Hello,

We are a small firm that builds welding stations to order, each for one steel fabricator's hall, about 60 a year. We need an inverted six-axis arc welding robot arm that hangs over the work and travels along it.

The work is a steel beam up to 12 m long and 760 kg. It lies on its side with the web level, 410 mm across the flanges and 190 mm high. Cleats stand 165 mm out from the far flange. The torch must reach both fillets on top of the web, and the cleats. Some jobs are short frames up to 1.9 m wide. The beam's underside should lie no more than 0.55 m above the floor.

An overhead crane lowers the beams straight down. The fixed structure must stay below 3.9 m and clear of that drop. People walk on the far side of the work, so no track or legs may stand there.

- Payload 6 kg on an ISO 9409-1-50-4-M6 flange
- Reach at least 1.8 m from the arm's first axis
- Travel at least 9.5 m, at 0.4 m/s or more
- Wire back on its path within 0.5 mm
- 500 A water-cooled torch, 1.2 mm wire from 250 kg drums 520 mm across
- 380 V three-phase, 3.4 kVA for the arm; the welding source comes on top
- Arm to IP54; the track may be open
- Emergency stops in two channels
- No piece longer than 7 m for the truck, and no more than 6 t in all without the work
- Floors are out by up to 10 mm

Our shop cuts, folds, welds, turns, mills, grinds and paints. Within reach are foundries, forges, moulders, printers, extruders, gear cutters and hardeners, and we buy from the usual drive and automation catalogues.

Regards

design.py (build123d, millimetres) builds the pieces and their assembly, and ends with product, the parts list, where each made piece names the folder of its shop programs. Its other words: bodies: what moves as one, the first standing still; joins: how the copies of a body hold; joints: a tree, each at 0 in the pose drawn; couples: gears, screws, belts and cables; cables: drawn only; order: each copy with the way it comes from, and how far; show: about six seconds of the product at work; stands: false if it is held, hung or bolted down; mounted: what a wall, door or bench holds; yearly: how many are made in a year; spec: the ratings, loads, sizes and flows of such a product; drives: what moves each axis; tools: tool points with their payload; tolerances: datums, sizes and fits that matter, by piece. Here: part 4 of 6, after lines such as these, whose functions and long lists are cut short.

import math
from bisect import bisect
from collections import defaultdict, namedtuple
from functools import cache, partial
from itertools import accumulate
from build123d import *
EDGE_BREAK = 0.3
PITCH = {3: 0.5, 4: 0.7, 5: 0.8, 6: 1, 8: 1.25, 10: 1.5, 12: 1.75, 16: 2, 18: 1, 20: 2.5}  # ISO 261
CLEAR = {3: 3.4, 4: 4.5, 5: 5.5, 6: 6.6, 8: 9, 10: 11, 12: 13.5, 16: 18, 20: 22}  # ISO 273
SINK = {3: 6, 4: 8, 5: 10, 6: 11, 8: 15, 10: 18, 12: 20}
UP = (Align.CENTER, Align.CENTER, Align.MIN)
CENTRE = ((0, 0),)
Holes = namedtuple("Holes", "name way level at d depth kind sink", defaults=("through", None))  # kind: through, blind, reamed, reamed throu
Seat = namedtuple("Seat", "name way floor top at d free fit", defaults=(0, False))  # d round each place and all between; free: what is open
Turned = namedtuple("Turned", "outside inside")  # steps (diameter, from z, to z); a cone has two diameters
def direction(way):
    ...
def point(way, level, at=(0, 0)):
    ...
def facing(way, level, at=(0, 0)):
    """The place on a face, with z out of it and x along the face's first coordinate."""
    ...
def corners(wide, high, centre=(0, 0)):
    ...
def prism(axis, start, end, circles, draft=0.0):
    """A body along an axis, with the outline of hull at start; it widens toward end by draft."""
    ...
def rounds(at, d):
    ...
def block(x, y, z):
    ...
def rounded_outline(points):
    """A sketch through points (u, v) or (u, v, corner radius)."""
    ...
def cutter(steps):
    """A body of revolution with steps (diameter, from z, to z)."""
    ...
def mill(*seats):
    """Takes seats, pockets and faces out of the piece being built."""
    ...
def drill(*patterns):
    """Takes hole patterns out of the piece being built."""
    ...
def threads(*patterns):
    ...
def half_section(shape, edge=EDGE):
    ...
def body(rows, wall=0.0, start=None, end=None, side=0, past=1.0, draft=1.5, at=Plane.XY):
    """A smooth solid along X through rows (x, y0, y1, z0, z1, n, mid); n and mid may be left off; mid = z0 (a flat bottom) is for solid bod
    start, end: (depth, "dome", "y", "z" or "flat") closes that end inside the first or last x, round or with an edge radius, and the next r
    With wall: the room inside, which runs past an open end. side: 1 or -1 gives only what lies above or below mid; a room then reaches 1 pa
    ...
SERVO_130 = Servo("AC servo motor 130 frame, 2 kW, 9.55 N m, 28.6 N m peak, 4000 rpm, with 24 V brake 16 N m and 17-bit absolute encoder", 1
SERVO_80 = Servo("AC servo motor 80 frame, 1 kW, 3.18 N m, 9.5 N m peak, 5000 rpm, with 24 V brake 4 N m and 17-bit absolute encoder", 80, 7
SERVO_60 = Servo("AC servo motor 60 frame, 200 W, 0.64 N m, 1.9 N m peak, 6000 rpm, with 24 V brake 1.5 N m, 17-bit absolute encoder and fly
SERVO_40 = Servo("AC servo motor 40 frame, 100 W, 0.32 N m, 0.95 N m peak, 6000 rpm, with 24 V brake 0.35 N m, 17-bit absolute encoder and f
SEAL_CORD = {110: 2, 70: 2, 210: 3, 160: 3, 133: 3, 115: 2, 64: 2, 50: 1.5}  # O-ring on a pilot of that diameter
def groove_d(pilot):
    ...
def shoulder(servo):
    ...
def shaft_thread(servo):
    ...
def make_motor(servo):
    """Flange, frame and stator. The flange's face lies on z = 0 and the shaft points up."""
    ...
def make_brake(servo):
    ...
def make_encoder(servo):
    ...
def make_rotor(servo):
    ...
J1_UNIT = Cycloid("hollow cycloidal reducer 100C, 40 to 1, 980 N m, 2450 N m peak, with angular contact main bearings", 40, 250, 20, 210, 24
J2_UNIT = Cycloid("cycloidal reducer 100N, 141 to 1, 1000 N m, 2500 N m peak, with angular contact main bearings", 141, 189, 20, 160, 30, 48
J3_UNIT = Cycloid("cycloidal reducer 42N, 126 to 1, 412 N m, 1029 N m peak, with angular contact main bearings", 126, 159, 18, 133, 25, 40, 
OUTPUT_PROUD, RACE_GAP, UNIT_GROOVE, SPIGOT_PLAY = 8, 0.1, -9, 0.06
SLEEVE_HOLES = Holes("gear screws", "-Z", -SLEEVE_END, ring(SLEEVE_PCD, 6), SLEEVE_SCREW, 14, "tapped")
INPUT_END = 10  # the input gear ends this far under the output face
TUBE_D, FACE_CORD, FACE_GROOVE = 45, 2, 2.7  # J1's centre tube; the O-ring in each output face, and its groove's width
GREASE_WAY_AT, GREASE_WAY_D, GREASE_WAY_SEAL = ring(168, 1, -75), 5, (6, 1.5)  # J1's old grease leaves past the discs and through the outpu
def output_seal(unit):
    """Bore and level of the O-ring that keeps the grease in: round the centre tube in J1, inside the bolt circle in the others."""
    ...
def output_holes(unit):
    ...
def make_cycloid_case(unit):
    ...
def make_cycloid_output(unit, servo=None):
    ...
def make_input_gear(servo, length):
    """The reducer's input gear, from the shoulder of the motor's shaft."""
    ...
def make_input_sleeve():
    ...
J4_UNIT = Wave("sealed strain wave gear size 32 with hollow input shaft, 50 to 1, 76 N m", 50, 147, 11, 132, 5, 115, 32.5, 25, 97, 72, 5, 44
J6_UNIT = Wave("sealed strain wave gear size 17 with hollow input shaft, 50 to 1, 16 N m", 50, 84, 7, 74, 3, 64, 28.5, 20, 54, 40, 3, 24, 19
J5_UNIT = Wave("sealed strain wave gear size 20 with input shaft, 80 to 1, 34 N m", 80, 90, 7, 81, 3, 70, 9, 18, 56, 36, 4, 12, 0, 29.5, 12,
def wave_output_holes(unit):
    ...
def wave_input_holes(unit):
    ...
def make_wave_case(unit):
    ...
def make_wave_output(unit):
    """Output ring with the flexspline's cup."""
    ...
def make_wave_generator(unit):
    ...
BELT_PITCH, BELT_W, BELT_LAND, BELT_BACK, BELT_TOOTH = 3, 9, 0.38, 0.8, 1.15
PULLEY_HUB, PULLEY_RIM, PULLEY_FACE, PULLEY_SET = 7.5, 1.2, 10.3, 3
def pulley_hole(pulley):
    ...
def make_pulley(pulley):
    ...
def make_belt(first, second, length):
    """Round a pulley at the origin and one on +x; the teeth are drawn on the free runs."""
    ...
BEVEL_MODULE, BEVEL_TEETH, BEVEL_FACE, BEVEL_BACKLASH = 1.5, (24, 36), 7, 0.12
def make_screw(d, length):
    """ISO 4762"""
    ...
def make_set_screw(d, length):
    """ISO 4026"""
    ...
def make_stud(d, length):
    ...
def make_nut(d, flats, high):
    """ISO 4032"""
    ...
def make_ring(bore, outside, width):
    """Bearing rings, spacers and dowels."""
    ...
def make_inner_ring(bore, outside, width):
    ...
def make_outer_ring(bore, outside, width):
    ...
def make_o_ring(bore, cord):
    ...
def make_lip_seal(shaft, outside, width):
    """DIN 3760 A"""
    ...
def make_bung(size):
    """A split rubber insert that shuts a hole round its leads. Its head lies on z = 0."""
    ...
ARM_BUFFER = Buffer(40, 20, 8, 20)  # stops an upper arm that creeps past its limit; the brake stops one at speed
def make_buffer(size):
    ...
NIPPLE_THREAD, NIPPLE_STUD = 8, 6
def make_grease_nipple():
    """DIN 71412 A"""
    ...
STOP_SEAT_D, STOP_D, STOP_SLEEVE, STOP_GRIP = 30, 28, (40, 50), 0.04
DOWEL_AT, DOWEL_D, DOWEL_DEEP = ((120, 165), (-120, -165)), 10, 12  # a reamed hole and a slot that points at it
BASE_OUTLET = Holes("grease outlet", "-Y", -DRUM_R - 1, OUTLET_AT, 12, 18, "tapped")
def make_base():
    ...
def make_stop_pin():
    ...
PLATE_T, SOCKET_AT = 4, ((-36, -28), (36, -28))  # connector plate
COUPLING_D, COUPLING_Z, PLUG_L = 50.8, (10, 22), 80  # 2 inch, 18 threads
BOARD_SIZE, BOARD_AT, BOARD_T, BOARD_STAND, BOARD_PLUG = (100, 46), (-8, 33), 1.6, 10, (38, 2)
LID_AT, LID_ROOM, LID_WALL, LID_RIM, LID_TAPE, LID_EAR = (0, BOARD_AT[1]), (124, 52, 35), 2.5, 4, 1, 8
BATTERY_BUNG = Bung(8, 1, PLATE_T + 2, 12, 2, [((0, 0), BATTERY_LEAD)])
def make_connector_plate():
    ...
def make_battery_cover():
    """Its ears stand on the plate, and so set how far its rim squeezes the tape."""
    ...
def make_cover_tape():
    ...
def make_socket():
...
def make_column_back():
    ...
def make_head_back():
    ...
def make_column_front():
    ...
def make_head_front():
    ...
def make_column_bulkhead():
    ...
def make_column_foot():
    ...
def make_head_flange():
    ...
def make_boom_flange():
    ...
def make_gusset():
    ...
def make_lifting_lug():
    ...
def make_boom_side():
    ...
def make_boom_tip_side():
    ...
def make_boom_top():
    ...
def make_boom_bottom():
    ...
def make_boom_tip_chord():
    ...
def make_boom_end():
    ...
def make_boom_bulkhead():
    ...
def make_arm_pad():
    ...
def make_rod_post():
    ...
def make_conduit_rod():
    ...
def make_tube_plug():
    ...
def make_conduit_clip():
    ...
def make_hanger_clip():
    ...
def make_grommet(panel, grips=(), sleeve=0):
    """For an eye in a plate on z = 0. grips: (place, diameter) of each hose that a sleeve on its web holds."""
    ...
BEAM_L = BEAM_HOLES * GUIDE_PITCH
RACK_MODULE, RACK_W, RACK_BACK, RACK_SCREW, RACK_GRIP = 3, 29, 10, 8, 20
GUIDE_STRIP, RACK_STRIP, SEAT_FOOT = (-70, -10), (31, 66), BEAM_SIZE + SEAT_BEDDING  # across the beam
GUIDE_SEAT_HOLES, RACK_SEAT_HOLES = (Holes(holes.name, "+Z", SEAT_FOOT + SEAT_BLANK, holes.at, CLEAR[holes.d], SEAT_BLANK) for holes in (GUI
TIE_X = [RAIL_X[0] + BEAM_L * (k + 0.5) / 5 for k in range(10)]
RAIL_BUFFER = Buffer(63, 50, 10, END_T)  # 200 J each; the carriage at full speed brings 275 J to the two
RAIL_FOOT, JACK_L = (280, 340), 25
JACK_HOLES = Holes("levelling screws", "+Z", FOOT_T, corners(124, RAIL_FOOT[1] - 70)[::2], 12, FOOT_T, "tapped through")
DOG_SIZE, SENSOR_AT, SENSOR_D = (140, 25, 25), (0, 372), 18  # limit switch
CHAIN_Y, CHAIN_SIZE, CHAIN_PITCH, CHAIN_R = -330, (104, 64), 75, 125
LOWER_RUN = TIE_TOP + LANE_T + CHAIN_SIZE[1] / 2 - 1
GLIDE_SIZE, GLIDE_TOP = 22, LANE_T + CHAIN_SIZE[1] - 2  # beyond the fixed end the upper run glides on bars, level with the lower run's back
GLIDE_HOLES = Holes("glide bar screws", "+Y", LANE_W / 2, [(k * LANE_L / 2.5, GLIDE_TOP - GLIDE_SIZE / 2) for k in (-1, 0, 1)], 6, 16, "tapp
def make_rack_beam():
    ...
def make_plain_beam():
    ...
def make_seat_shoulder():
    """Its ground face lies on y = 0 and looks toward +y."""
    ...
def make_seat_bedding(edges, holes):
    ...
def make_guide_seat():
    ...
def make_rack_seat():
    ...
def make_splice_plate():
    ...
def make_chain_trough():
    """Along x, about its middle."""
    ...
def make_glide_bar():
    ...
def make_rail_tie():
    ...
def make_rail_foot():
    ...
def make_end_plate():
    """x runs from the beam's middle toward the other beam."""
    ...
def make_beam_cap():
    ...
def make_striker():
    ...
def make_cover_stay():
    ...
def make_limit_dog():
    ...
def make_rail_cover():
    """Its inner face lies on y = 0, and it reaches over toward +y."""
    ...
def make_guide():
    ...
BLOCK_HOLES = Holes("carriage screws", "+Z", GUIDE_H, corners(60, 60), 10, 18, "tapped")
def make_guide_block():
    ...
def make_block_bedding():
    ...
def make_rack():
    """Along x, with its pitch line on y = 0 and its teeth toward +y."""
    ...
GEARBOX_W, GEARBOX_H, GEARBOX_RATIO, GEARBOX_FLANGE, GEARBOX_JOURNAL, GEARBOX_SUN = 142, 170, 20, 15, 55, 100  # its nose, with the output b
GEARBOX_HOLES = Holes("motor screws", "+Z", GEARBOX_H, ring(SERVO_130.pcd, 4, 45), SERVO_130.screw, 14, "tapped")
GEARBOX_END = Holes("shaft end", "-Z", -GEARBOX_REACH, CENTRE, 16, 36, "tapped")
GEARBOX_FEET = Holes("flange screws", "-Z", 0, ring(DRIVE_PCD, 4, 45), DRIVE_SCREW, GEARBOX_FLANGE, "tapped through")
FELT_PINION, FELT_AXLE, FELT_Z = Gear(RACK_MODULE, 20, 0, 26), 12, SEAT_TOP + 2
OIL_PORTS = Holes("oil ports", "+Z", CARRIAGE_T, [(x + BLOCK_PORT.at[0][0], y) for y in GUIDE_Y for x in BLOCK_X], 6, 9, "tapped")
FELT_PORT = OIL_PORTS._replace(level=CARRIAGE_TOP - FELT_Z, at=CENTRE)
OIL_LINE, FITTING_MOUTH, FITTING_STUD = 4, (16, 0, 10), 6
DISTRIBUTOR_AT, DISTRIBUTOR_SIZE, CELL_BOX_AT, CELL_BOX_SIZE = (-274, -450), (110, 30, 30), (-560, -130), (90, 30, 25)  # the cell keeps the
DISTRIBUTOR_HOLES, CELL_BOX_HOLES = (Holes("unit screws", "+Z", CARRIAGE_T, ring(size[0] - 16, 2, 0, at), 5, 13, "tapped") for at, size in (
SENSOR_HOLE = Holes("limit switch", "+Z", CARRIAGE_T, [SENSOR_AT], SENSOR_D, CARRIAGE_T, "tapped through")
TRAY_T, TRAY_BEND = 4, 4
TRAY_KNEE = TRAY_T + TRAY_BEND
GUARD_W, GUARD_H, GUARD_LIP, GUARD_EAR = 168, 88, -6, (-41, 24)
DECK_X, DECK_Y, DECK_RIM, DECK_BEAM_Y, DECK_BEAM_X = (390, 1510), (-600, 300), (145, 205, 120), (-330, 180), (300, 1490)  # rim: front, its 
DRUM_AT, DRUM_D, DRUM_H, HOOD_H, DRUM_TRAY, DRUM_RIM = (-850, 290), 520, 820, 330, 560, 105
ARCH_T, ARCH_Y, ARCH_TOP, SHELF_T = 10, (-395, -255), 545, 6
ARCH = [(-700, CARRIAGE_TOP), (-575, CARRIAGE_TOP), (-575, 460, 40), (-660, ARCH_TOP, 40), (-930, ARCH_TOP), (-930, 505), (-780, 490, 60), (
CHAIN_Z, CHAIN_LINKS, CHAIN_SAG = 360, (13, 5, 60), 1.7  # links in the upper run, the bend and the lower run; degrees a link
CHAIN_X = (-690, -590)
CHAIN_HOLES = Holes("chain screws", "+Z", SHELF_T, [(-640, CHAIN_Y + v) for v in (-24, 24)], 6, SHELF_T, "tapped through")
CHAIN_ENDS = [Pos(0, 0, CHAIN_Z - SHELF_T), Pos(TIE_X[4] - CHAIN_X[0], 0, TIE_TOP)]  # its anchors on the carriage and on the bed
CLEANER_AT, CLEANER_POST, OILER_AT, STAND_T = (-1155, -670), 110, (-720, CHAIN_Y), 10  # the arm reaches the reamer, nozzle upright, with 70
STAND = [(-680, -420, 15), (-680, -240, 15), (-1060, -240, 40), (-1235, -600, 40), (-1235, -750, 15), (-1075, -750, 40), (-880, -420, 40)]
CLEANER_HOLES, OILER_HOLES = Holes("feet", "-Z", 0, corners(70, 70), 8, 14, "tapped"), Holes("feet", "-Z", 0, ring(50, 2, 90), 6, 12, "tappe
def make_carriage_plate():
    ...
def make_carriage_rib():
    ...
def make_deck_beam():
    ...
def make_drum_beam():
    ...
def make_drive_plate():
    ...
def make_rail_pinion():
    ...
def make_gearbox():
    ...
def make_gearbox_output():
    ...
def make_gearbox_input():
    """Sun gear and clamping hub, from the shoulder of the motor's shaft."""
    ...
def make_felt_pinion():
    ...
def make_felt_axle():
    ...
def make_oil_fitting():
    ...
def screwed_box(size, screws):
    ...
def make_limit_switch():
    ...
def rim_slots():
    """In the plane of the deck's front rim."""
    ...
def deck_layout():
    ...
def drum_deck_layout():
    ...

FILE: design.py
def guard_layout():
    """Round the rail pinion and open toward the rack; an ear of each side reaches over the beam."""
    out, (ear_y, ear_z) = GUARD_W / 2 - TRAY_KNEE, GUARD_EAR
    half = out - TRAY_T
    side = [(GUARD_LIP, TRAY_KNEE), (half, TRAY_KNEE), (half, GUARD_H), (ear_y, GUARD_H), (ear_y, ear_z), (GUARD_LIP, ear_z, 16)]
    outlines = {90: side, -90: [(-u, *rest) for u, *rest in side], 0: oblong((-half, half), (TRAY_KNEE, GUARD_H))}
    return rounded_outline(oblong((-out, out), (GUARD_LIP, out))), [(Rot(0, 0, turn) * Pos(0, out), outline) for turn, outline in outlines.items()]


def tray_rim(outline, slots=None):
    """A rim lying flat, with all edges broken but those at its bend."""
    with BuildPart() as rim:
        extrude(rounded_outline(outline) - slots if slots else rounded_outline(outline), TRAY_T, dir=(0, 0, 1))
        chamfer(rim.faces().filter_by(Plane.XY).edges().filter_by(lambda edge: edge.center().Y > TRAY_KNEE + EDGE_BREAK / 2), EDGE_BREAK)
    return rim.part


def tray(floor, rims, slots=None):
    """slots: openings in the first rim."""
    with BuildPart() as pan:
        extrude(floor, TRAY_T, dir=(0, 0, 1))
        for k, (place, outline) in enumerate(rims):
            edge = Plane.XZ * rounded_outline(oblong((outline[0][0], outline[1][0]), (0, TRAY_T)))
            add(place * Solid.revolve(edge, 90, Axis((0, 0, TRAY_KNEE), (1, 0, 0))))
            add(place * facing("-Y", TRAY_KNEE) * tray_rim(outline, None if k else slots))
    return pan.part


def make_equipment_deck():
    return tray(*deck_layout(), rim_slots())


def make_drum_deck():
    return tray(*drum_deck_layout())


def make_pinion_guard():
    return tray(*guard_layout())


EARTH_D, EARTH_AT, STUD_FOOT, STUD_L, LUG_T, LUG_L, LOCK_T = 8, (300, 330), 0.9, 12, 2, 36, 2


def make_earth_stud():
    """ISO 13918 PT"""
    with BuildPart() as stud:
        revolve(half_section(Turned([(EARTH_D + 1.5, 0, STUD_FOOT), (EARTH_D, STUD_FOOT, STUD_FOOT + STUD_L)], None), 0), Axis.Z)
    return stud.part


def make_earth_lug():
    """DIN 46235"""
    with BuildPart() as lug:
        add(prism("Z", 0, LUG_T, [(0, 0, 7.5), (LUG_L / 2, 0, 4)]))
        add(prism("X", LUG_L / 2 - 4, LUG_L, rounds([(0, 4.5)], 8.5)))
        Hole(EARTH_D / 2 + 0.2)
    return lug.part

def make_earth_washer():
    """DIN 127 B, pressed flat"""
    with BuildPart() as washer:
        Cylinder(14.8 / 2, LOCK_T, align=UP)
        Hole(8.1 / 2)
        add(block((0, 8), (-0.2, 0.2), (0, LOCK_T)), mode=Mode.SUBTRACT)
    return washer.part


def make_chain_arch():
    return flat(ARCH, ARCH_T, broken=True)


def make_chain_anchor():
    return flat(oblong(CHAIN_X, (ARCH_Y[0], ARCH_Y[1] - ARCH_T)), SHELF_T, drilled=[CHAIN_HOLES])


STAND_HOLES = [Holes(holes.name, "+Z", STAND_T, [(x + u, y + v) for u, v in holes.at], CLEAR[holes.d], STAND_T) for (x, y), holes in ((CLEANER_AT, CLEANER_HOLES), (OILER_AT, OILER_HOLES))]


def make_cleaner_shelf():
    return flat(STAND, STAND_T, drilled=STAND_HOLES, broken=True)


def chain_places():
    """The drag chain's links: from the carriage along the sagging upper run, round the bend and along the trough."""
    (upper, turning, lower), sag, bend = CHAIN_LINKS, math.radians(CHAIN_SAG), 2 * math.asin(CHAIN_PITCH / 2 / CHAIN_R)
    pin = Vector(CHAIN_X[0] - 15, CHAIN_Z + CHAIN_SIZE[1] / 2)
    drop, chord = pin.Y - LOWER_RUN - CHAIN_R * (1 - math.cos(turning * bend)), CHAIN_PITCH * math.sin(upper * sag / 2) / math.sin(sag / 2)
    headings = [math.pi + math.asin(drop / chord) + sag * ((upper - 1) / 2 - k) for k in range(upper)] + [bend * (k + 0.5 - turning) for k in range(turning)] + [0] * lower
    for heading in headings:
        yield Pos(pin) * Rot(0, 0, math.degrees(heading))
        pin += Vector(math.cos(heading), math.sin(heading)) * CHAIN_PITCH


CHAIN_LINK_AT, CHAIN_PLANE = list(chain_places()), Plane.XZ.offset(-CHAIN_Y)


def chain_run(links, anchor, start, keep):
    """The chain is drawn in two rigid parts, parted just over the lower run's back: one goes with the carriage and one lies in the trough."""
    (wide, high), (x, _, z) = CHAIN_SIZE, (anchor * Pos(0, 0, SHELF_T)).position
    middles = [link * Pos(CHAIN_PITCH / 2, 0) for link in links]
    with BuildPart() as chain:
        with BuildSketch(CHAIN_PLANE.offset(wide / 2 - 8), CHAIN_PLANE.offset(-wide / 2)):
            with Locations(*middles):
                SlotCenterToCenter(CHAIN_PITCH - 10, high - 2)
        extrude(amount=8)
        with BuildSketch(CHAIN_PLANE.offset(wide / 2), CHAIN_PLANE.offset(-wide / 2 - 3)):
            with Locations(*links):
                Circle(9)
        extrude(amount=3)
        with BuildSketch(CHAIN_PLANE):
            with Locations(*middles), GridLocations(0, high - 11, 1, 2):
                Rectangle(25, 5)
        extrude(amount=wide / 2 - 4, both=True)
        add(block((start, x + CHAIN_X[1]), (CHAIN_Y - wide / 2 + 2, CHAIN_Y + wide / 2 - 2), (z, z + SHELF_T)))
        drill(Holes("screws", "+Z", z + SHELF_T, [(x + u, v) for u, v in CHAIN_HOLES.at], CLEAR[CHAIN_HOLES.d], SHELF_T))
        split(bisect_by=Plane.XY.offset(LOWER_RUN + high / 2 + (keep == Keep.TOP)), keep=keep)
    return chain.part


def make_drag_chain():
    return chain_run(CHAIN_LINK_AT[:sum(CHAIN_LINKS[:2])], CHAIN_ENDS[0], CHAIN_LINK_AT[0].position.X, Keep.TOP)


def make_chain_lower_run():
    return chain_run(CHAIN_LINK_AT[-CHAIN_LINKS[2] - 2:], CHAIN_ENDS[1], CHAIN_LINK_AT[-1].position.X + CHAIN_PITCH, Keep.BOTTOM)


SUPPLY_X, SUPPLY_Y, SUPPLY_H = (TIE_X[4] + 80, TIE_X[4] + 380), (-170, 30), 150  # beside the chain's fixed end


def make_supply_box():
    with BuildPart() as box:
        extrude(rounded_outline(oblong(SUPPLY_X, SUPPLY_Y, 10)), SUPPLY_H)
    return box.part


def make_torch_cleaner():
    top = CLEANER_POST + 175
    with BuildPart() as cleaner:
        add(block((-55, 55), (-55, 55), (0, CLEANER_POST)))
        extrude(Pos(0, 0, CLEANER_POST) * rounded_outline(oblong((-105, 105), (-85, 85), 20)), top - CLEANER_POST)
        add(prism("Z", top, top + 45, rounds([(55, -30)], 60)))  # reamer
        add(prism("Z", top, top + 35, rounds([(-50, 20)], 70)))  # spray bottle
        add(prism("Y", -85, -88, rounds(corners(55, 95, (50, top - 85)), 12)))  # panel
        add(prism("Y", -88, -100, rounds([(50, top - 70)], 50)))  # its dial
        drill(Holes("nozzle", "+Z", top + 45, [(55, -30)], 28, 30), CLEANER_HOLES)
    return cleaner.part


def make_oiler():
    with BuildPart() as oiler:
        revolve(half_section(Turned([(76, 0, 35), (70, 35, 105), (76, 105, 120)], None), 2), Axis.Z)
        drill(OILER_HOLES)
    return oiler.part


WELDER_AT, WELDER_SIZE, COOLER_H, FRAME_T = (690, -160), (290, 530, 495), 400, 28
CABINET_AT, CABINET_SIZE, PLINTH_H = (1215, -150), (480, 600, 920), 120
COOLER_FEET, CABINET_FEET = (Holes("feet", "-Z", 0, corners(*spread), 8, 16, "tapped") for spread in ((220, 490), (390, 510)))
DOCK_T, DOCK_HOLES = 6, Holes("dock screws", "+Y", WELDER_SIZE[1] / 2, [(side * 110, 22) for side in (1, -1)], 6, 12, "tapped")  # the welder on its cooler
STOP_BUTTON_AT = (170, 860)
DOOR_T, DOOR_Z = 12, DECK_RIM[1] + 15  # the door swings out over the deck's rim
BUTTON_D, BUTTON_THREAD = 22, 12
CABINET_BUTTON = Holes("stop button", "-Y", -CABINET_SIZE[1] / 2 - DOOR_T, [STOP_BUTTON_AT], BUTTON_D, 40)
# The operator's console stands on the floor before the work, 600 outside the torch's reach
CONSOLE_AT, CONSOLE_W, CONSOLE_Y, DESK_Z = (3600, -5600), 800, (-330, 200), 850
LEAD_COVER_Y, LEAD_COVER_SIZE, LEAD_COVER_WAY = (-3550, -5200), (150, 18), (16, 14)  # over the console's lead, where people walk
PENDANT_SIZE, PENDANT_AT, PENDANT_WELL = (300, 190, 50), (-180, -210), 15
HOOK_Z, HOOK_D, HOOK_L, PENDANT_LEAD, COIL_D, COIL_TURNS = 620, 30, 115, 8, 350, 10  # the pendant's lead is 12 m long and reaches every seam; it hangs on a hook
CONSOLE_BUTTON, PENDANT_BUTTON = (Holes("stop button", "+Z", level, [at], BUTTON_D, 40) for level, at in ((DESK_Z, (310, -240)), (PENDANT_SIZE[2], (115, 60))))


def button_thread(hole):
    """A lock ring behind the panel holds the button."""
    mouth = point(hole.way, hole.level, hole.at[0])
    return {"male": False, "d": hole.d, "pitch": 1.5, "from": list(mouth), "to": list(mouth - direction(hole.way) * BUTTON_THREAD)}


def frame_holes(high):
    return Holes("frame screws", "-Y", -WELDER_SIZE[1] / 2, corners(WELDER_SIZE[0] - 30, high - 30, (0, high / 2)), 5, 12, "tapped")


def power_case(high):
    wide, deep, _ = WELDER_SIZE
    with BuildPart() as case:
        Box(wide, deep, high, align=UP)
        with Locations(*((0, side * deep / 2, 60 + 22 * k) for side in (1, -1) for k in range(7))):  # louvres
            Box(wide - 130, 16, 10, mode=Mode.SUBTRACT)
        with Locations((0, -deep / 2, high - 100)):  # panel
            Box(wide - 110, 12, 100, mode=Mode.SUBTRACT)
        add([prism("Y", 6 - deep / 2, -deep / 2 - 20, rounds([(x, high - 110)], 32)) for x in (-55, 0, 55)])  # knobs and couplings
        for side in (1, -1):  # side panels, sunk between the top cover and the rear frame
            add(prism("X", side * (wide / 2 - 3), side * wide / 2, rounds(corners(deep - 60, high - 60, (-10, high / 2 - 5)), 20)), mode=Mode.SUBTRACT)
            add([prism("X", side * (wide / 2 - 3), side * wide / 2, rounds([at], 10)) for at in corners(deep - 80, high - 80, (-10, high / 2 - 5))])
        drill(frame_holes(high))
    return case.part


def make_cooler():
    with BuildPart() as cooler:
        add(power_case(COOLER_H))
        lugs = [(x, COOLER_H + z) for x, z in DOCK_HOLES.at]
        add([prism("Y", DOCK_HOLES.level, DOCK_HOLES.level + DOCK_T, rounds([(x, z), (x, z - 60)], 30)) for x, z in lugs])
        drill(COOLER_FEET, Holes("dock screws", "+Y", DOCK_HOLES.level + DOCK_T, lugs, CLEAR[DOCK_HOLES.d], DOCK_T))
    return cooler.part


def make_welder():
    with BuildPart() as welder:
        add(power_case(WELDER_SIZE[2]))
        for y in (-170, 170):  # lifting eyes
            add(Pos(0, y, WELDER_SIZE[2] + 14) * Rot(90, 0, 0) * Torus(18, 5, mode=Mode.PRIVATE))
        drill(DOCK_HOLES)
    return welder.part


def front_frame(high):
    wide, deep, _ = WELDER_SIZE
    with BuildPart() as frame:
        with BuildSketch(Plane.XZ.offset(deep / 2)):
            with Locations((0, high / 2)):
                RectangleRounded(wide, high - 2, 12)
            for low, top in ((34, high - 185), (high - 160, high - 34)):
                add(rounded_outline(oblong((36 - wide / 2, wide / 2 - 36), (low, top), 16)), mode=Mode.SUBTRACT)
        extrude(amount=FRAME_T)
        for side in (1, -1):  # two slots in each corner post
            for low in (60, 215):
                add(prism("X", side * (wide / 2 - 10), side * wide / 2, rounds([(-deep / 2 - FRAME_T / 2, z) for z in (low, low + 105)], 14)), mode=Mode.SUBTRACT)
        drill(Holes("screws", "-Y", -deep / 2 - FRAME_T, frame_holes(high).at, CLEAR[5], FRAME_T, sink=(SINK[5], FRAME_T - 6)))
    return frame.part


def make_cabinet():
    wide, deep, high = CABINET_SIZE
    front, top = CABINET_BUTTON.level, PLINTH_H + high
    with BuildPart() as cabinet:
        Box(wide - 30, deep - 30, PLINTH_H, align=UP)
        with Locations((0, 0, PLINTH_H)):
            Box(wide, deep, high, align=UP)
        for z in ((PLINTH_H + 15, DOOR_Z - 6), (DOOR_Z, top - 15)):  # vent panel and door
            add(block((-wide / 2 + 15, wide / 2 - 15), (front, -deep / 2), z))
        with Locations((0, front, (PLINTH_H + DOOR_Z) / 2 + 4)), GridLocations(30, 0, 13, 1):
            Box(12, 16, 50, mode=Mode.SUBTRACT)
        add(prism("Y", -deep / 2 - 40, -deep / 2, rounds([(STOP_BUTTON_AT[0], STOP_BUTTON_AT[1] - 130)], 60)))  # isolator
        add([prism("Y", front - 8, front, rounds([(wide / 2 - 50, z)], 28)) for z in (DOOR_Z + 160, top - 70)])  # latches
        add([prism("Z", z - 35, z + 35, rounds([(15 - wide / 2, front + 3)], 14)) for z in (DOOR_Z + 100, top - 115)])  # hinges
        for side in (1, -1):  # two screwed panels in each side
            for z in (PLINTH_H + high / 4 + 5, top - high / 4 - 5):
                add(prism("X", side * wide / 2, side * (wide / 2 + 2), rounds(corners(deep - 50, high / 2 - 26, (0, z)), 10)))
                add([prism("X", side * wide / 2, side * (wide / 2 + 5), rounds([at], 12)) for at in corners(deep - 80, high / 2 - 56, (0, z))])
        drill(CABINET_BUTTON, CABINET_FEET)
    return cabinet.part


def make_console():
    (front, back), (long, wide, _) = CONSOLE_Y, PENDANT_SIZE
    desk = [(front, DESK_Z - 130), (back, DESK_Z - 130), (back, DESK_Z + 200, 15), (back - 80, DESK_Z + 200, 15), (back - 280, DESK_Z), (front, DESK_Z, 15)]
    with BuildPart() as console:
        add(block((100 - CONSOLE_W / 2, CONSOLE_W / 2 - 100), (front + 130, back), (0, DESK_Z - 130)))
        extrude(Plane.YZ * rounded_outline(desk), CONSOLE_W / 2, both=True)
        with Locations(Pos(0, back - 180, DESK_Z + 100) * Rot(45, 0, 0)):  # screen
            Box(380, 220, 8, mode=Mode.SUBTRACT)
        add(facing("-X", 100 - CONSOLE_W / 2, (0, HOOK_Z)) * cutter([(HOOK_D, 0, HOOK_L), (HOOK_D + 50, HOOK_L, HOOK_L + 4)]))
        mill(Seat("pendant's well", "+Z", DESK_Z - PENDANT_WELL, DESK_Z, corners(long - 50, wide - 50, PENDANT_AT), 56))
        drill(CONSOLE_BUTTON)
    return console.part


def make_pendant():
    long, wide, high = PENDANT_SIZE
    with BuildPart() as pendant:
        Box(*PENDANT_SIZE, align=UP)
        fillet(pendant.edges().filter_by(Axis.Z), 25)
        mill(Seat("screen", "+Z", high - 2, high, corners(long - 110, wide - 60, (-25, 0)), 8))
        add(block((-long / 2 - 8, -long / 2), (-45, 45), (high - 28, high - 8)))  # enabling switch
        drill(PENDANT_BUTTON)
    return pendant.part


def make_lead_cover():
    """It runs toward -y on the floor, with the lead's channel underneath."""
    (wide, high), (way, deep) = LEAD_COVER_SIZE, LEAD_COVER_WAY
    side = [(way / 2, deep), (way / 2, 0), (wide / 2, 0), (wide / 2, 3), (20, high)]
    with BuildPart() as cover:
        extrude(Plane.XZ * rounded_outline(side + [(-x, z) for x, z in side[::-1]]), LEAD_COVER_Y[0] - LEAD_COVER_Y[1])
    return cover.part


def make_stop_button():
    with BuildPart() as button:
        revolve(half_section(Turned([(BUTTON_D, -38, 0), (30, 0, 16), (40, 16, 30)], None), 2), Axis.Z)
    return button.part


def make_wire_drum():
    with BuildPart() as drum:
        revolve(half_section(Turned([(DRUM_D, 0, 20), (DRUM_D - 8, 20, DRUM_H - 20), (DRUM_D, DRUM_H - 20, DRUM_H)], [(0, 0, 10), (DRUM_D - 20, 10, DRUM_H)]), 0), Axis.Z)
        revolve(half_section(Turned([(DRUM_D - 20, 10, DRUM_H - 150)], [(300, 10, DRUM_H - 150)]), 0), Axis.Z)  # the wire
    return drum.part


def make_drum_hood():
    with BuildPart() as hood:
        revolve(half_section(Turned([(DRUM_D + 8, -15, 5), ((DRUM_D + 4, 110), 5, HOOD_H), (30, HOOD_H, HOOD_H + 25)], [(DRUM_D + 1, -15, 0), ((DRUM_D - 6, 100), 0, HOOD_H - 4), (12, HOOD_H - 4, HOOD_H + 25)]), 0), Axis.Z)
        strap = Plane.XZ * rounded_outline([(DRUM_D / 2, 5), (DRUM_D / 2 + 6, 5), (59, HOOD_H), (53, HOOD_H)])
        for turn in range(45, 360, 90):
            extrude(Rot(0, 0, turn) * strap, 10, both=True)
    return hood.part


# ---------------------------------------------------------------- trestles and the work
TRESTLE_X, TRESTLE_Y, TRESTLE_TOP, TRESTLE_W, TRESTLE_T, TRESTLE_FLANGE = [-120 + 2930 * k for k in range(4)], (-3520, -1390), 455, 150, 10, 12
TRESTLE_ENDS, TRESTLE_FEET = (465, 535), (-3450, -2290, -1470)
WORK_X, WORK_Y, WORK_H, WORK_T, CLEAT_X = (-2415, 9585), (-3400, -3000), 190, 10, [-2070 + 1115 * k for k in range(10)]


WORK_CLAMP_AT, WORK_CLAMP_BACK = (3060, TRESTLE_TOP + 25), 50


def make_work_clamp():
    """Screwed shut on the lower edge of a flange, whose face is z = 0."""
    with BuildPart() as clamp:
        add(block((-15, 15), (-15, WORK_CLAMP_BACK), (-WORK_T - 15, 40)))
        add(block((-15, 15), (-15, 30), (-WORK_T, 22)), mode=Mode.SUBTRACT)
        add(prism("Z", 0, 70, rounds(CENTRE, 16)))
        add(prism("X", -40, 40, rounds([(0, 62)], 8)))
    return clamp.part


def make_trestle_web():
    return flat(oblong(TRESTLE_Y, (TRESTLE_T + TRESTLE_FLANGE, TRESTLE_TOP - TRESTLE_FLANGE)), TRESTLE_T)


def make_trestle_flange():
    return flat(oblong((-TRESTLE_W / 2, TRESTLE_W / 2), TRESTLE_Y), TRESTLE_FLANGE, broken=True)


def trestle_end(top):
    half = TRESTLE_W / 2 + 10
    return flat([(-half, TRESTLE_T), (half, TRESTLE_T), (half, top + 20, 50), (-half, top + 20, 50)], TRESTLE_FLANGE, broken=True)


def make_trestle_front():
    return trestle_end(TRESTLE_ENDS[0])


def make_trestle_back():
    return trestle_end(TRESTLE_ENDS[1])


def make_trestle_foot():
    return flat(oblong((-140, 140), (-85, 85), 10), TRESTLE_T, [((side * 112, 0), CLEAR[16]) for side in (1, -1)], broken=True)


def make_workpiece():
    top, middle = TRESTLE_TOP + WORK_H, TRESTLE_TOP + WORK_H / 2
    with BuildPart() as beam:
        add(block(WORK_X, WORK_Y, (middle - WORK_T / 2, middle + WORK_T / 2)))
        for y in WORK_Y:
            add(block(WORK_X, (y - WORK_T / 2, y + WORK_T / 2), (TRESTLE_TOP, top)))
        add([block((x, x + 8), (WORK_Y[0] - 170, WORK_Y[0]), (TRESTLE_TOP + 35, top - 5)) for x in CLEAT_X])
        add([Solid.extrude(Pos(0, 0, middle) * rounded_outline([(x, WORK_Y[0]), (x - 90, WORK_Y[0]), (x, WORK_Y[0] - 150)]), (0, 0, 8)) for x in CLEAT_X])
        drill(*(Holes("bolts", "+X", x + 8, corners(70, 90, (WORK_Y[0] - 95, middle + 15)), 14, 8) for x in CLEAT_X))
    return beam.part


# ---------------------------------------------------------------- list of pieces
ORANGE, BLUE, YELLOW, GREY, TRESTLE_BLUE, BLACK = "#e8552f paint", "#2a7896 paint", "#d9b238 paint", "#8d917f paint", "#0f6fa8 paint", "black paint"
IRON, CAST_ALLOY, ALLOY, EXTRUDED, MILD, C45, GEAR_STEEL = "ductile iron", "aluminium A356", "aluminium 6061-T6", "aluminium 6063-T6", "mild steel S235", "steel C45", "case-hardening steel 16MnCr5"
PIECES, MAKERS = {}, {}


def made(material, finish, *makers):
    for maker in makers:
        folder = maker.__name__.removeprefix("make_")
        name = folder.replace("_", " ").capitalize()
        PIECES[name], MAKERS[name] = {"folder": folder, "material": material, "finish": finish}, maker


def bought(name, maker, what, material=None, grams=None, finish=None, tapped=(), stud=(), **more):
    """stud: a male thread as (diameter, pitch, from z, to z)"""
    listed = threads(*tapped) + ([{"male": True, "d": stud[0], "pitch": stud[1], "from": [0, 0, stud[2]], "to": [0, 0, stud[3]]}] if stud else [])
    entry = {"bought": what, "material": material, "grams": grams and round(grams, 1), "finish": finish, "threads": listed, **more}
    PIECES[name], MAKERS[name] = {key: value for key, value in entry.items() if value}, maker


made(IRON, ORANGE, make_base, make_turret, make_upper_arm)
made(CAST_ALLOY, ORANGE, make_elbow, make_forearm_neck, make_forearm_fork, make_left_cover, make_right_cover)
PIECES["Elbow"]["threads"] = threads(SLEEVE_TIES)
made(ALLOY, ORANGE, make_roll_flange, make_motor_sleeve, make_motor_cap)
made(ALLOY, BLACK, make_wrist_housing, make_tracker_plate)
made(MILD, ORANGE, make_connector_plate, make_shoulder_cap, make_elbow_cap)
made(MILD, "zinc steel", make_j5_motor_plate, make_j6_motor_plate)
made(MILD, BLACK, make_feeder_bracket, make_conduit_rod, make_rod_post, make_drive_plate)
made(C45, "blackened steel", make_centre_tube)
made(GEAR_STEEL, "blackened steel", make_hose_guide)
made(C45, "blackened steel", make_trunnion, make_tool_flange)
made(GEAR_STEEL, "steel", make_centre_gear, make_j1_pinion, make_j4_gear, make_j4_pinion, make_rail_pinion)
made("FR4", "green", make_battery_board)
made(MILD, BLUE, make_column_side, make_head_side, make_column_back, make_head_back, make_column_front, make_head_front, make_column_bulkhead, make_column_foot, make_head_flange,
     make_boom_flange, make_gusset, make_boom_side, make_boom_tip_side, make_boom_top, make_boom_bottom, make_boom_tip_chord, make_boom_end, make_boom_bulkhead, make_arm_pad,
     make_carriage_plate, make_carriage_rib, make_deck_beam, make_drum_beam, make_equipment_deck, make_drum_deck, make_chain_arch, make_chain_anchor, make_cleaner_shelf)
made(MILD, GREY, make_rack_beam, make_plain_beam, make_rail_tie, make_rail_foot, make_end_plate, make_limit_dog)
made(MILD, YELLOW, make_rail_cover)
made(MILD, TRESTLE_BLUE, make_trestle_web, make_trestle_flange, make_trestle_front, make_trestle_back, make_trestle_foot)
made(MILD, BLUE, make_striker, make_pinion_guard)
made(MILD, GREY, make_cover_stay)
made(EXTRUDED, "black anodised aluminium", make_hose_trough)
made(MILD, GREY, make_guide_seat, make_rack_seat, make_splice_plate, make_chain_trough)
made(MILD, BLACK, make_hose_stay)
made(MILD, GREY, make_beam_cap, make_seat_shoulder)
made(MILD, BLUE, make_lifting_lug)
made(MILD, "blackened steel", make_stop_pin)
made("PA12", "black plastic", make_tube_liner, make_battery_cover)
PIECES["Carriage plate"]["threads"] = threads(SENSOR_HOLE)

for size in (SERVO_130, SERVO_80, SERVO_60, SERVO_40):
    bought(f"Motor {size.frame}", partial(make_motor, size), size.name, "steel", 0.6 * size.grams, BLACK)
    bought(f"Brake {size.frame}", partial(make_brake, size), size.name, "steel", 0.17 * size.grams, BLACK)
    bought(f"Encoder {size.frame}", partial(make_encoder, size), size.name, "aluminium", 0.05 * size.grams, BLACK)
    bought(f"Rotor {size.frame}", partial(make_rotor, size), size.name, "steel", 0.18 * size.grams, "steel", [shaft_thread(size)])
for axis, unit, size in (("J1", J1_UNIT, None), ("J2", J2_UNIT, SERVO_130), ("J3", J3_UNIT, SERVO_80)):
    bought(f"{axis} reducer case", partial(make_cycloid_case, unit), unit.name, "steel", 0.43 * unit.grams, "blackened steel")
    bought(f"{axis} reducer output", partial(make_cycloid_output, unit, size), unit.name, "steel", 0.53 * unit.grams, "steel", [output_holes(unit)])
bought("J1 reducer input", make_input_sleeve, J1_UNIT.name, "steel", 0.05 * J1_UNIT.grams, "steel", [SLEEVE_HOLES])
J2_INPUT_L, J3_INPUT_L = (level - shoulder(size) - OUTPUT_Y - INPUT_END for level, size in ((J2_MOTOR_Y, SERVO_130), (J3_MOTOR_Y, SERVO_80)))
bought("J2 reducer input", partial(make_input_gear, SERVO_130, J2_INPUT_L), J2_UNIT.name, "steel", 0.03 * J2_UNIT.grams, "steel")
bought("J3 reducer input", partial(make_input_gear, SERVO_80, J3_INPUT_L), J3_UNIT.name, "steel", 0.04 * J3_UNIT.grams, "steel")
for axis, unit in (("J4", J4_UNIT), ("J5", J5_UNIT), ("J6", J6_UNIT)):
    bought(f"{axis} reducer case", partial(make_wave_case, unit), unit.name, "steel", 0.55 * unit.grams, "blackened steel")
    bought(f"{axis} reducer output", partial(make_wave_output, unit), unit.name, "steel", 0.35 * unit.grams, "steel", [wave_output_holes(unit)])
    bought(f"{axis} wave generator", partial(make_wave_generator, unit), unit.name, "steel", 0.1 * unit.grams, "steel", [wave_input_holes(unit)] if unit.bore else [])
for axis, pulleys, length in (("J5", J5_PULLEYS, J5_BELT), ("J6", J6_PULLEYS, J6_BELT)):
    bought(f"{axis} belt", partial(make_belt, *pulleys, length), f"timing belt HTD 3M, {length} long, {BELT_W} wide", "rubber CR", 0.022 * length, "black rubber")
    for end, pulley in zip(("motor", "wrist"), pulleys):
        bought(f"{axis} {end} pulley", partial(make_pulley, pulley), f"timing pulley HTD 3M, {pulley.teeth} teeth, bore {pulley.bore}, keyway", "aluminium", pulley.teeth, "aluminium", [pulley_hole(pulley)])
for pilot, cord in SEAL_CORD.items():
    bought(f"O-ring {pilot}", partial(make_o_ring, groove_d(pilot), cord), f"ORING {groove_d(pilot):g}x{cord}", "rubber NBR", finish="black rubber")
for axis, unit in (("J1", J1_UNIT), ("J2", J2_UNIT), ("J3", J3_UNIT)):
    bore = output_seal(unit)[0]
    bought(f"{axis} output seal", partial(make_o_ring, bore, FACE_CORD), f"ORING {bore}x{FACE_CORD}", "rubber NBR", finish="black rubber")
for name, size in (("Tube seal", TUBE_SEAL), ("Guide seal", GUIDE_SEAL), ("Stem seal", STEM_SEAL)):
    bought(name, partial(make_lip_seal, *size), "shaft seal DIN 3760 A {} x {} x {}".format(*size), "rubber FKM", size[0] / 2, "black rubber")
bought("Swivel seal", partial(make_o_ring, *SWIVEL_SEAL), "ORING {}x{}".format(*SWIVEL_SEAL), "rubber NBR", finish="black rubber")
bought("Grease way seal", partial(make_o_ring, *GREASE_WAY_SEAL), "ORING {}x{}".format(*GREASE_WAY_SEAL), "rubber NBR", finish="black rubber")
bought("Cover tape", make_cover_tape, f"self-adhesive foam sealing tape {LID_RIM} x {2 * LID_TAPE}, drawn squeezed", "foam", 0.5, "black rubber")
for name, size in (("Tube grommet", TUBE_BUNG), ("Guide grommet", GUIDE_BUNG), ("Hose boot", HOSE_BOOT), ("Lead grommet", CAP_BUNG), ("Battery lead grommet", BATTERY_BUNG)):
    bought(name, partial(make_bung, size), f"split sealing grommet for a {size.hole} mm {'D-shaped ' * bool(size.flat)}hole, pierced for " + ", ".join(f"{d:g}" for _, d in size.leads), "rubber EPDM", size.hole ** 2 * size.deep / 1200, "black rubber")
END_WASHERS = {5: (5.5, 18, 2), 8: (9, 28, 3), 16: (17.5, 56, 5)}  # ISO 7094
for d, size in END_WASHERS.items():
    bought(f"End washer M{d}", partial(make_ring, *size), f"washer ISO 7094 M{d}", "steel", 0.0057 * size[1] ** 2 * size[2], "zinc steel")
for name, what, size, grams in (("Support bearing", "deep groove ball bearing 6908-2RS C3, 40 x 62 x 12", SUPPORT_BEARING, 112), ("Pinion bearing", "deep groove ball bearing 6901-2RS, 12 x 24 x 6", PINION_BEARING, 11)):
    bought(f"{name} inner", partial(make_inner_ring, *size), what, "bearing steel 100Cr6", 0.3 * grams, "steel")
    bought(f"{name} outer", partial(make_outer_ring, *size), what, "bearing steel 100Cr6", 0.7 * grams, "steel")
TRUNNION_END = TRUNNION.outside[-1][2]
for name, length in (("Bearing spacer", TRUNNION_END - TRUNNION_Y - 2 * PINION_BEARING[2]), ("Pulley spacer", PULLEY_Y - TRUNNION_END)):
    bought(name, partial(make_ring, 12.1, 15, length), f"spacer sleeve 12.1 x 15 x {length}", "steel", 0.5 * length, "steel")
# The bevel pair is no catalogue part: a gear maker cuts it to this drawing, as the shop has no bevel generator
bought("Bevel pinion", make_bevel_pinion, f"ground straight bevel pinion shaft, module {BEVEL_MODULE}, {BEVEL_TEETH[0]} teeth, case-hardened", GEAR_STEEL, 100, "steel")
bought("Bevel wheel", make_bevel_wheel, f"ground straight bevel gear, module {BEVEL_MODULE}, {BEVEL_TEETH[1]} teeth, case-hardened", GEAR_STEEL, 90, "steel")
bought("Pinion key", make_pinion_key, "parallel key DIN 6885 A 4 x 4 x 14", C45, 1.7, "steel")
bought("Set screw, thread lock", partial(make_set_screw, PULLEY_SET, 4), f"ISO4026 M{PULLEY_SET}x4")
bought("Grease plug", partial(make_set_screw, NIPPLE_THREAD, 8), f"ISO4026 M{NIPPLE_THREAD}x8")  # set in with thread sealant
bought("Outlet plug", partial(make_set_screw, BASE_OUTLET.d, 12), f"ISO4026 M{BASE_OUTLET.d}x12")
bought("Hose pin screw", partial(make_set_screw, HOSE_PIN_CLAMP.d, 10), f"ISO4026 M{HOSE_PIN_CLAMP.d}x10")
bought("Levelling screw", partial(make_set_screw, JACK_HOLES.d, JACK_L), f"ISO4026 M{JACK_HOLES.d}x{JACK_L}")
bought("Tie rod", partial(make_stud, TIE_SCREW, TIE_L), f"ROD M{TIE_SCREW}x{TIE_L}")
bought("Tie nut, thread lock", partial(make_nut, TIE_SCREW, 7, 3.2), f"ISO4032 M{TIE_SCREW}")
bought("Dowel", partial(make_ring, 0, DOWEL_D, 20), f"ISO2338 {DOWEL_D}x20")
bought("Neck dowel", partial(make_ring, 0, NECK_DOWEL_D, NECK_DOWEL_L), f"ISO2338 {NECK_DOWEL_D}x{NECK_DOWEL_L}")
bought("Hanger rod", partial(make_stud, HANGER_HOLE.d, HANGER_L), f"ROD M{HANGER_HOLE.d}x{HANGER_L}")
bought("Hanger nut", partial(make_nut, HANGER_HOLE.d, 13, 6.8), f"ISO4032 M{HANGER_HOLE.d}")
bought("Hanger clip", make_hanger_clip, f"rubber-lined pipe clip for {CONDUIT_D} mm, with a boss M{HANGER_HOLE.d}", "steel", 40, "zinc steel", [HANGER_THREAD])
bought("Tube plug", make_tube_plug, f"ribbed plug for tube {ROD_D} x {ROD_WALL}", "HDPE", 3, "black plastic")  # its ribs are drawn as a plain tight shank
bought("Grease nipple", make_grease_nipple, "grease nipple DIN 71412 A M8", "steel", 5, "zinc steel", stud=(NIPPLE_THREAD, PITCH[NIPPLE_THREAD], 0, -NIPPLE_STUD))
bought("J1 buffer", partial(make_ring, STOP_D - 0.4, *STOP_SLEEVE), "polyurethane buffer sleeve {} x {} x {}, 90 Shore A".format(STOP_SLEEVE[0], STOP_D, STOP_SLEEVE[1]), "rubber PU", 40, "black rubber")

for name, size, kind, material in (("Arm buffer", ARM_BUFFER, "polyurethane", "rubber PU"), ("Rail buffer", RAIL_BUFFER, "rubber", "rubber NR")):
    bought(name, partial(make_buffer, size), f"{kind} buffer {size.d} x {size.high} with stud M{size.stud}", material, size.d ** 2 * size.high / 700, "black rubber", stud=(size.stud, PITCH[size.stud], 0, -size.long))
COUPLING = {"d": COUPLING_D, "pitch": 1.41, "from": [0, 0, COUPLING_Z[1]], "to": [0, 0, COUPLING_Z[0]]}
CONNECTOR = "MIL-DTL-5015 shell 32, IP67, 630 V 23 A"  # one pair has the insert for motors and brakes, the other that for the encoders
bought("Socket", make_socket, f"keyed circular panel socket {CONNECTOR}", "aluminium", 130, "nickel", threads=[{"male": True, **COUPLING}])
bought("Plug", make_plug, f"keyed circular cable plug {CONNECTOR}", "aluminium", 240, "nickel", threads=[{"male": False, **COUPLING}])
LEAD_CONNECTOR = "M12, IP67, 630 V 12 A"  # S-coded for a motor and its brake, A-coded for an encoder
bought("Lead plug", make_lead_plug, f"keyed cable plug {LEAD_CONNECTOR}", "PA6", 14, "black plastic", threads=[{"male": True, **LEAD_THREAD}])
bought("Lead socket", make_lead_socket, f"keyed cable socket {LEAD_CONNECTOR}", "PA6", 14, "black plastic", threads=[{"male": False, **LEAD_THREAD, "to": [0, 0, -LEAD_THREAD["to"][2]]}])
bought("Lead clip", make_lead_clip, "twin snap clip for two M12 couplings", "PA6", 6, "black plastic")
bought("Standoff", make_standoff, f"hexagon standoff M3 x {BOARD_STAND}, male and female", "brass", 2, "brass", [STANDOFF_HOLE], (3, PITCH[3], 0, -PLATE_T - 1))
bought("Hose clamp", make_hose_clamp, f"twin hose clamp DIN 3015-3, {CLAMP_BORE} mm", "PP", 150, "black plastic")
for name, d in (("Trunk clip", TRUNK_CLIP_D), ("Loom clip", LOOM_D)):
    bought(name, partial(make_cable_clip, d), f"rubber-lined cable clip DIN 3016-1, {d} mm", "steel", d, "zinc steel")
bought("Collision mount", make_collision_mount, "insulated torch mount with collision switch, 24 V", "aluminium", 1300, BLACK, MOUNT_HOLES)
TORCH = "water-cooled MIG robot torch, 500 A, 45 degree neck, with a flexible tail"
bought("Torch", make_torch, TORCH, "brass", 1300, BLACK)
bought("Torch tail", make_torch_tail, TORCH, "rubber CR", 150, "black rubber")
bought("Tail nipple", make_tail_nipple, TORCH, "brass", 65, "brass", stud=(SOCKET_THREAD.d, PITCH[SOCKET_THREAD.d], SOCKET_FACE, SOCKET_FACE - SOCKET_THREAD.depth))
bought("Nozzle", make_nozzle, TORCH, "copper", 120, "copper")
SWIVEL = "insulated rotary coupling of the torch hose"
bought("Hose swivel", make_swivel, SWIVEL, "brass", 290, BLACK)
bought("Swivel socket", make_swivel_socket, SWIVEL, "brass", 240, BLACK, [SOCKET_THREAD])
bought("Hose pin", make_hose_pin, f"power pin {HOSE_PIN_D} of the torch hose, crimped on, with ways for gas and water", "brass", 140, "brass")
bought("Seam tracker", make_tracker, "laser seam tracking sensor, 450 nm, 24 V 10 W", "aluminium", 900, BLACK, [TRACKER_HOLES])
bought("Wire feeder", make_wire_feeder, "four-roll wire feed mechanism in its housing", "aluminium", 3400, "#b8504a paint", [FEEDER_HOLES])
bought("Feeder drive", make_feeder_drive, "wire feed gear motor in its housing, 42 V 110 W", "aluminium", 2200, BLACK, [FEEDER_DRIVE_HOLES, HOSE_PIN_CLAMP._replace(depth=(CONNECTOR_D - HOSE_PIN_D) / 2)])
bought("Junction box", make_junction_box, "junction box with terminals and two M12 sockets, IP65", "aluminium", 450, BLACK,
       threads=[*threads(JUNCTION_HOLES), *({**thread, "pitch": LEAD_THREAD["pitch"]} for thread in threads(JUNCTION_SOCKETS._replace(kind="tapped")))])
bought("Gas valve", make_gas_valve, "solenoid valve for shielding gas, 24 V 7 W", "brass", 250, BLACK, [VALVE_HOLES])
PROFILE_RAIL = "profile rail and blocks, size 45, low series, 77 kN"
# Guides and rack come in lengths that are butted on the bed; each run is drawn as one piece
bought("Guide rail", make_guide, PROFILE_RAIL, "hardened shaft steel", 10.4 * 2 * BEAM_L, "steel")
bought("Guide block", make_guide_block, PROFILE_RAIL, "steel", 2730, "steel", [BLOCK_HOLES])
BEDDING = "steel-filled epoxy bedding compound, as cured"
bought("Guide bedding", partial(make_seat_bedding, GUIDE_STRIP, GUIDE_SEAT_HOLES), BEDDING, "epoxy resin", 2250, "dark grey plastic")
bought("Rack bedding", partial(make_seat_bedding, RACK_STRIP, RACK_SEAT_HOLES), BEDDING, "epoxy resin", 1330, "dark grey plastic")
bought("Block bedding", make_block_bedding, BEDDING, "epoxy resin", 65, "dark grey plastic")
bought("Rack", make_rack, f"straight rack, module {RACK_MODULE}, {RACK_W} x {RACK_W}, induction hardened", C45, 5.8 * 2 * BEAM_L, "blackened steel")
GEARBOX = f"planetary gearbox {GEARBOX_W}, {GEARBOX_RATIO} to 1, 650 N m, 1950 N m peak, output on taper roller bearings, 14 kN radial"
bought("Gearbox case", make_gearbox, GEARBOX, "steel", 11400, "#d8d4c4 paint", [GEARBOX_HOLES, GEARBOX_FEET])
bought("Gearbox output", make_gearbox_output, GEARBOX, "steel", 4200, "steel", [GEARBOX_END])
bought("Gearbox input", make_gearbox_input, GEARBOX, "steel", 1000, "steel")
bought("Limit switch", make_limit_switch, "inductive limit switch M18, 24 V, two channels", "brass", 70, "nickel", stud=(SENSOR_D, PITCH[SENSOR_D], 0, 75))
bought("Switch nut", partial(make_nut, SENSOR_D, 24, 4), "thin panel nut M18x1, hexagon 24, 4 thick, brass", "brass", 8.7, "nickel", [Holes("thread", "+Z", 4, CENTRE, SENSOR_D, 4, "tapped through")])
bought("Earth stud", make_earth_stud, f"weld stud M{EARTH_D} x {STUD_L}, ISO 13918 PT, steel 4.8, copper plated", "steel", 5, "copper", stud=(EARTH_D, PITCH[EARTH_D], STUD_FOOT + STUD_L, STUD_FOOT))
bought("Earth lug", make_earth_lug, f"cable lug DIN 46235, 16 mm2, M{EARTH_D}", "copper", 12, "tin")
bought("Earth lock washer", make_earth_washer, f"spring lock washer M{EARTH_D}, DIN 127 B, 8.1 x 14.8 x {LOCK_T}", "spring steel", 1.9, "zinc steel")
bought("Earth nut", partial(make_nut, EARTH_D, 13, 6.8), f"ISO4032 M{EARTH_D}")
bought("Work clamp", make_work_clamp, "screw clamp for the welding work lead, 600 A", "brass", 900, "brass")
bought("Column grommet", partial(make_grommet, COLUMN_T), f"rubber grommet for a {EYE_D} mm hole, {COLUMN_T} mm panel", "rubber EPDM", 55, "grey rubber")
bought("Boom grommet", partial(make_grommet, BOOM_T, [((u, 0), d) for u, d in zip(EYE_CABLES, ARM_CABLES)], BOOM_T), f"split rubber grommet with a web for two cables, {EYE_D} mm hole", "rubber EPDM", 85, "light grey rubber")
bought("Hose grip", partial(make_grommet, BOOM_T, [((0, 0), PACK_D)], 30), f"split rubber grommet with a sleeve for a {PACK_D} mm hose, {EYE_D} mm hole", "rubber EPDM", 90, "grey rubber")
bought("Conduit clip", make_conduit_clip, f"clip for tube {ROD_D} that grips a {CONDUIT_D} mm hose", "PA6", 8, "black plastic")
CHAIN = f"gliding drag chain {CHAIN_SIZE[0]} x {CHAIN_SIZE[1]}, radius {CHAIN_R}, {sum(CHAIN_LINKS)} links, with end brackets"
bought("Drag chain", make_drag_chain, CHAIN, "PA6-GF30", 150 * sum(CHAIN_LINKS[:2]), "black plastic")
bought("Drag chain lower run", make_chain_lower_run, CHAIN, "PA6-GF30", 150 * CHAIN_LINKS[2], "black plastic")
bought("Glide bar", make_glide_bar, f"glide bar {GLIDE_SIZE} x {GLIDE_SIZE} for a chain trough, with threaded inserts", "HDPE", 850, "black plastic", [GLIDE_HOLES])
bought("Supply box", make_supply_box, "terminal box with fuses of 16 A and 50 A, cable glands and earth stud, 380 V, IP65", "steel", 3200, GREY)
bought("Torch cleaner", make_torch_cleaner, "torch cleaning station with reamer and spray, 24 V", "steel", 9500, BLACK, [CLEANER_HOLES])
bought("Oiler", make_oiler, "automatic lubricator for rack and guides, 24 V", "PA6", 700, "#d8d4c4 plastic", [OILER_HOLES])
bought("Oil distributor", partial(screwed_box, DISTRIBUTOR_SIZE, DISTRIBUTOR_HOLES), "oil distributor with seven metered outlets", "aluminium", 250, "aluminium")
bought("Oil fitting", make_oil_fitting, f"push-in elbow M{OIL_PORTS.d} for {OIL_LINE} mm tube", "brass", 12, "nickel", stud=(OIL_PORTS.d, PITCH[OIL_PORTS.d], 0, -FITTING_STUD))
FELT_UNIT = f"felt lubricating pinion, module {RACK_MODULE}, {FELT_PINION.teeth} teeth, on its drilled axle"
bought("Felt pinion", make_felt_pinion, FELT_UNIT, "felt", 30, "grey felt")
bought("Felt pinion axle", make_felt_axle, FELT_UNIT, "steel", 120, "zinc steel", [FELT_PORT], (FELT_AXLE, PITCH[FELT_AXLE], FELT_PORT.level, CARRIAGE_Z - FELT_Z))
bought("Rail battery box", partial(screwed_box, CELL_BOX_SIZE, CELL_BOX_HOLES), "encoder back-up box with a 3.6 V primary cell, IP54", "ABS", 60, "black plastic")
for name, maker, what, high, grams, holes in (("Water cooler", make_cooler, "torch water cooler, 380 V 370 W", COOLER_H, 28000, COOLER_FEET),
                                              ("Welder", make_welder, "pulsed MIG power source 500 A, 380 V 24 kVA", WELDER_SIZE[2], 55000, DOCK_HOLES)):
    bought(name, maker, what, "steel", grams, "#3a383c paint", [frame_holes(high), holes])
    bought(f"{name} frame", partial(front_frame, high), what, "ABS", 2 * high, "#c8443a plastic")
bought("Control cabinet", make_cabinet, "robot controller with seven servo drives, safety-rated axis and height limits, power cap, isolator, fuses and safety relay, 380 V 3.4 kVA", "steel", 95000, "#2b3434 paint",
       threads=[*threads(CABINET_FEET), button_thread(CABINET_BUTTON)])
bought("Console", make_console, "operator console with screen and terminals for two-channel gate switches, 24 V", "steel", 45000, "#c9cbc6 paint", threads=[button_thread(CONSOLE_BUTTON)])
bought("Teach pendant", make_pendant, "teach pendant with three-position enabling switch and 12 m lead, 24 V", "ABS", 1300, "dark grey plastic", threads=[button_thread(PENDANT_BUTTON)])
bought("Stop button", make_stop_button, f"emergency stop button {BUTTON_D} mm, two channels", "PA6", 60, "red plastic", stud=(BUTTON_D, 1.5, 0, -BUTTON_THREAD))
bought("Lead cover", make_lead_cover, "rubber floor cable cover {} x {}, channel {} x {}, {} long".format(*LEAD_COVER_SIZE, *LEAD_COVER_WAY, LEAD_COVER_Y[0] - LEAD_COVER_Y[1]), "rubber EPDM", 3300, "black rubber")
bought("Wire drum", make_wire_drum, "drum of welding wire 1.2 mm, 250 kg", "card", 262000, "#b9814c paint")
bought("Drum hood", make_drum_hood, "wire drum hood with conduit outlet", "PC", 1500, "clear")  # its straps are drawn as ribs
bought("Workpiece", make_workpiece, "welded steel beam with cleats", MILD, 760000, "#34373b paint", prop=True)


# ---------------------------------------------------------------- how it goes together
PLACES, BODIES, JOINS, GROUPS = defaultdict(list), defaultdict(list, bed=[]), [], []
HALF_TURN = Rot(0, 0, 180)


def toward(place, way):
    """A direction of a place, in the product's frame."""
    return [round(v, 6) for v in (place * Pos(direction(way))).position - place.position]


def spot(place, *at):
    return [round(v, 4) for v in (place * Pos(*at)).position]


def join(kind, first, others):
    JOINS.extend([a, b, kind] for a in first for b in others)


class Bench:
    """One group of pieces and the steps that build it. A piece comes in from a way of its own frame."""

    def __init__(self, name, body):
        self.name, self.body, self.steps = name, body, []

    def copy(self, name, place, body=None):
        PLACES[name].append(place)
        BODIES[body or self.body].append(f"{name}-{len(PLACES[name])}")
        return BODIES[body or self.body][-1]

    def step(self, copies, place, way, travel):
        self.steps.append({"put": copies, "from": toward(place, way), "travel": travel} if self.steps else {"put": copies})
        return list(copies)

    def put(self, name, places, way="+Z", travel=60, body=None, weld=(), press=(), rests=()):
        places = places if isinstance(places, list) else [places]
        copies = self.step([self.copy(name, place, body) for place in places], places[0], way, travel)
        for kind, others in (("weld", weld), ("press", press), ("rests", rests)):
            join(kind, copies, others)
        return copies

    def unit(self, parts, way="+Z", travel=60):
        """The parts (name, place, body) of one bought unit."""
        return self.step([self.copy(*part) for part in parts], parts[0][1], way, travel)

    def stretch(self, name, place, how="opened", body=None):
        # O-rings and belts are stretched over their seats and grommets are squeezed into theirs
        self.steps.append({"put": [self.copy(name, place, body)], "in_place": how})
        return self.steps[-1]["put"]

    def screws(self, name, frames, holes, grip, length, body=None, travel=0, aside=0):
        """Cap screws into tapped holes, through a grip. aside: each comes in so far from the side before it runs along its axis."""
        name += ", thread lock" * (grip < holes.d or (body or "").endswith("input"))  # too short a grip to keep its preload, or in a gear that reverses at speed
        bought(name, partial(make_screw, holes.d, length), f"ISO4762 M{holes.d}x{length}", finish="blackened steel")
        places = [frame * facing(holes.way, holes.level, at) * Pos(0, 0, grip) for frame in (frames if isinstance(frames, list) else [frames]) for at in holes.at]
        if not aside:
            return self.put(name, places, "+Z", travel or length + 5, body)
        middle = sum((place.position for place in places), Vector()) / len(places)
        for place in places:
            moves = (Vector(toward(place, "+Z")) * travel, (place.position - middle).normalized() * aside)
            self.steps.append({"put": [self.copy(name, place, body)], "path": [[round(v, 4) for v in move] for move in moves]})

    def take(self, group, place, way, travel):
        GROUPS.append({"group": group.name, "steps": group.steps})
        self.step(["@" + group.name], place, way, travel)


def motor_bench(axis, size, place, body, turn=0.0, sealed=False):
    """A servo motor, and the place of its shaft's shoulder."""
    bench, rotor = Bench(f"{axis} drive", body), place * Rot(0, 0, turn)
    bench.motor, _, _, bench.rotor = bench.unit([*((f"{part} {size.frame}", place, body) for part in ("Motor", "Brake", "Encoder")), (f"Rotor {size.frame}", rotor, f"{axis} rotor")])
    if sealed:
        bench.stretch(f"O-ring {size.pilot}", place * Pos(0, 0, size.spigot / 2 - 0.3))
    bench.size, bench.place, bench.shaft = size, place, rotor * Pos(0, 0, shoulder(size))
    return bench


def keyed_pinion(bench, name, place, gear, screw, length, body):
    """A pinion against its shaft's shoulder, with a washer and an end screw."""
    bench.put(name, place, "+Z", gear.end + 5, body)
    bench.put(f"End washer M{screw}", place * Pos(0, 0, gear.end), "+Z", 10, body)
    bench.screws(f"{name} screw", place, Holes("end", "+Z", gear.end, CENTRE, screw, 0), END_WASHERS[screw][2], length, body)


def reducer(bench, axis, case, output, input_part=(), travel=90, way="+Z"):
    bench.unit([(f"{axis} reducer case", *case), (f"{axis} reducer output", *output), *input_part], way, travel)


def cycloid_bench(axis, unit, case, output, input_part=()):
    bench = Bench(f"{axis} reducer", case[1])
    reducer(bench, axis, case, output, input_part)
    bench.stretch(f"O-ring {unit.body}", case[0] * Pos(0, 0, UNIT_GROOVE))
    bench.stretch(f"{axis} output seal", output[0] * Pos(0, 0, output_seal(unit)[1]), body=output[1])
    return bench


def direct_drive(axis, size, place, body, length):
    bench = motor_bench(axis, size, place, body, sealed=True)
    bench.put(f"{axis} reducer input", bench.shaft, "+Z", 60, f"{axis} rotor")
    bench.screws(f"{axis} input screw", bench.shaft, Holes("end", "+Z", length, CENTRE, size.end_screw, 0), 0, 60, f"{axis} rotor")
    return bench


def pulley_on(bench, name, pulley, place, body):
    bench.put(name, place, "+Z", 30, body)
    hole = pulley_hole(pulley)
    bench.put("Set screw, thread lock", place * facing(hole.way, -pulley.bore / 2 - 4, hole.at[0]), "+Z", 12, body)


def grease_ports(bench, frame, ports, travel):
    """A nipple in the inlet, and a plug in the second hole."""
    for name, at in zip(("Grease nipple", "Grease plug"), ports.at):
        bench.put(name, frame * facing(ports.way, ports.level, at), "+Z", travel)
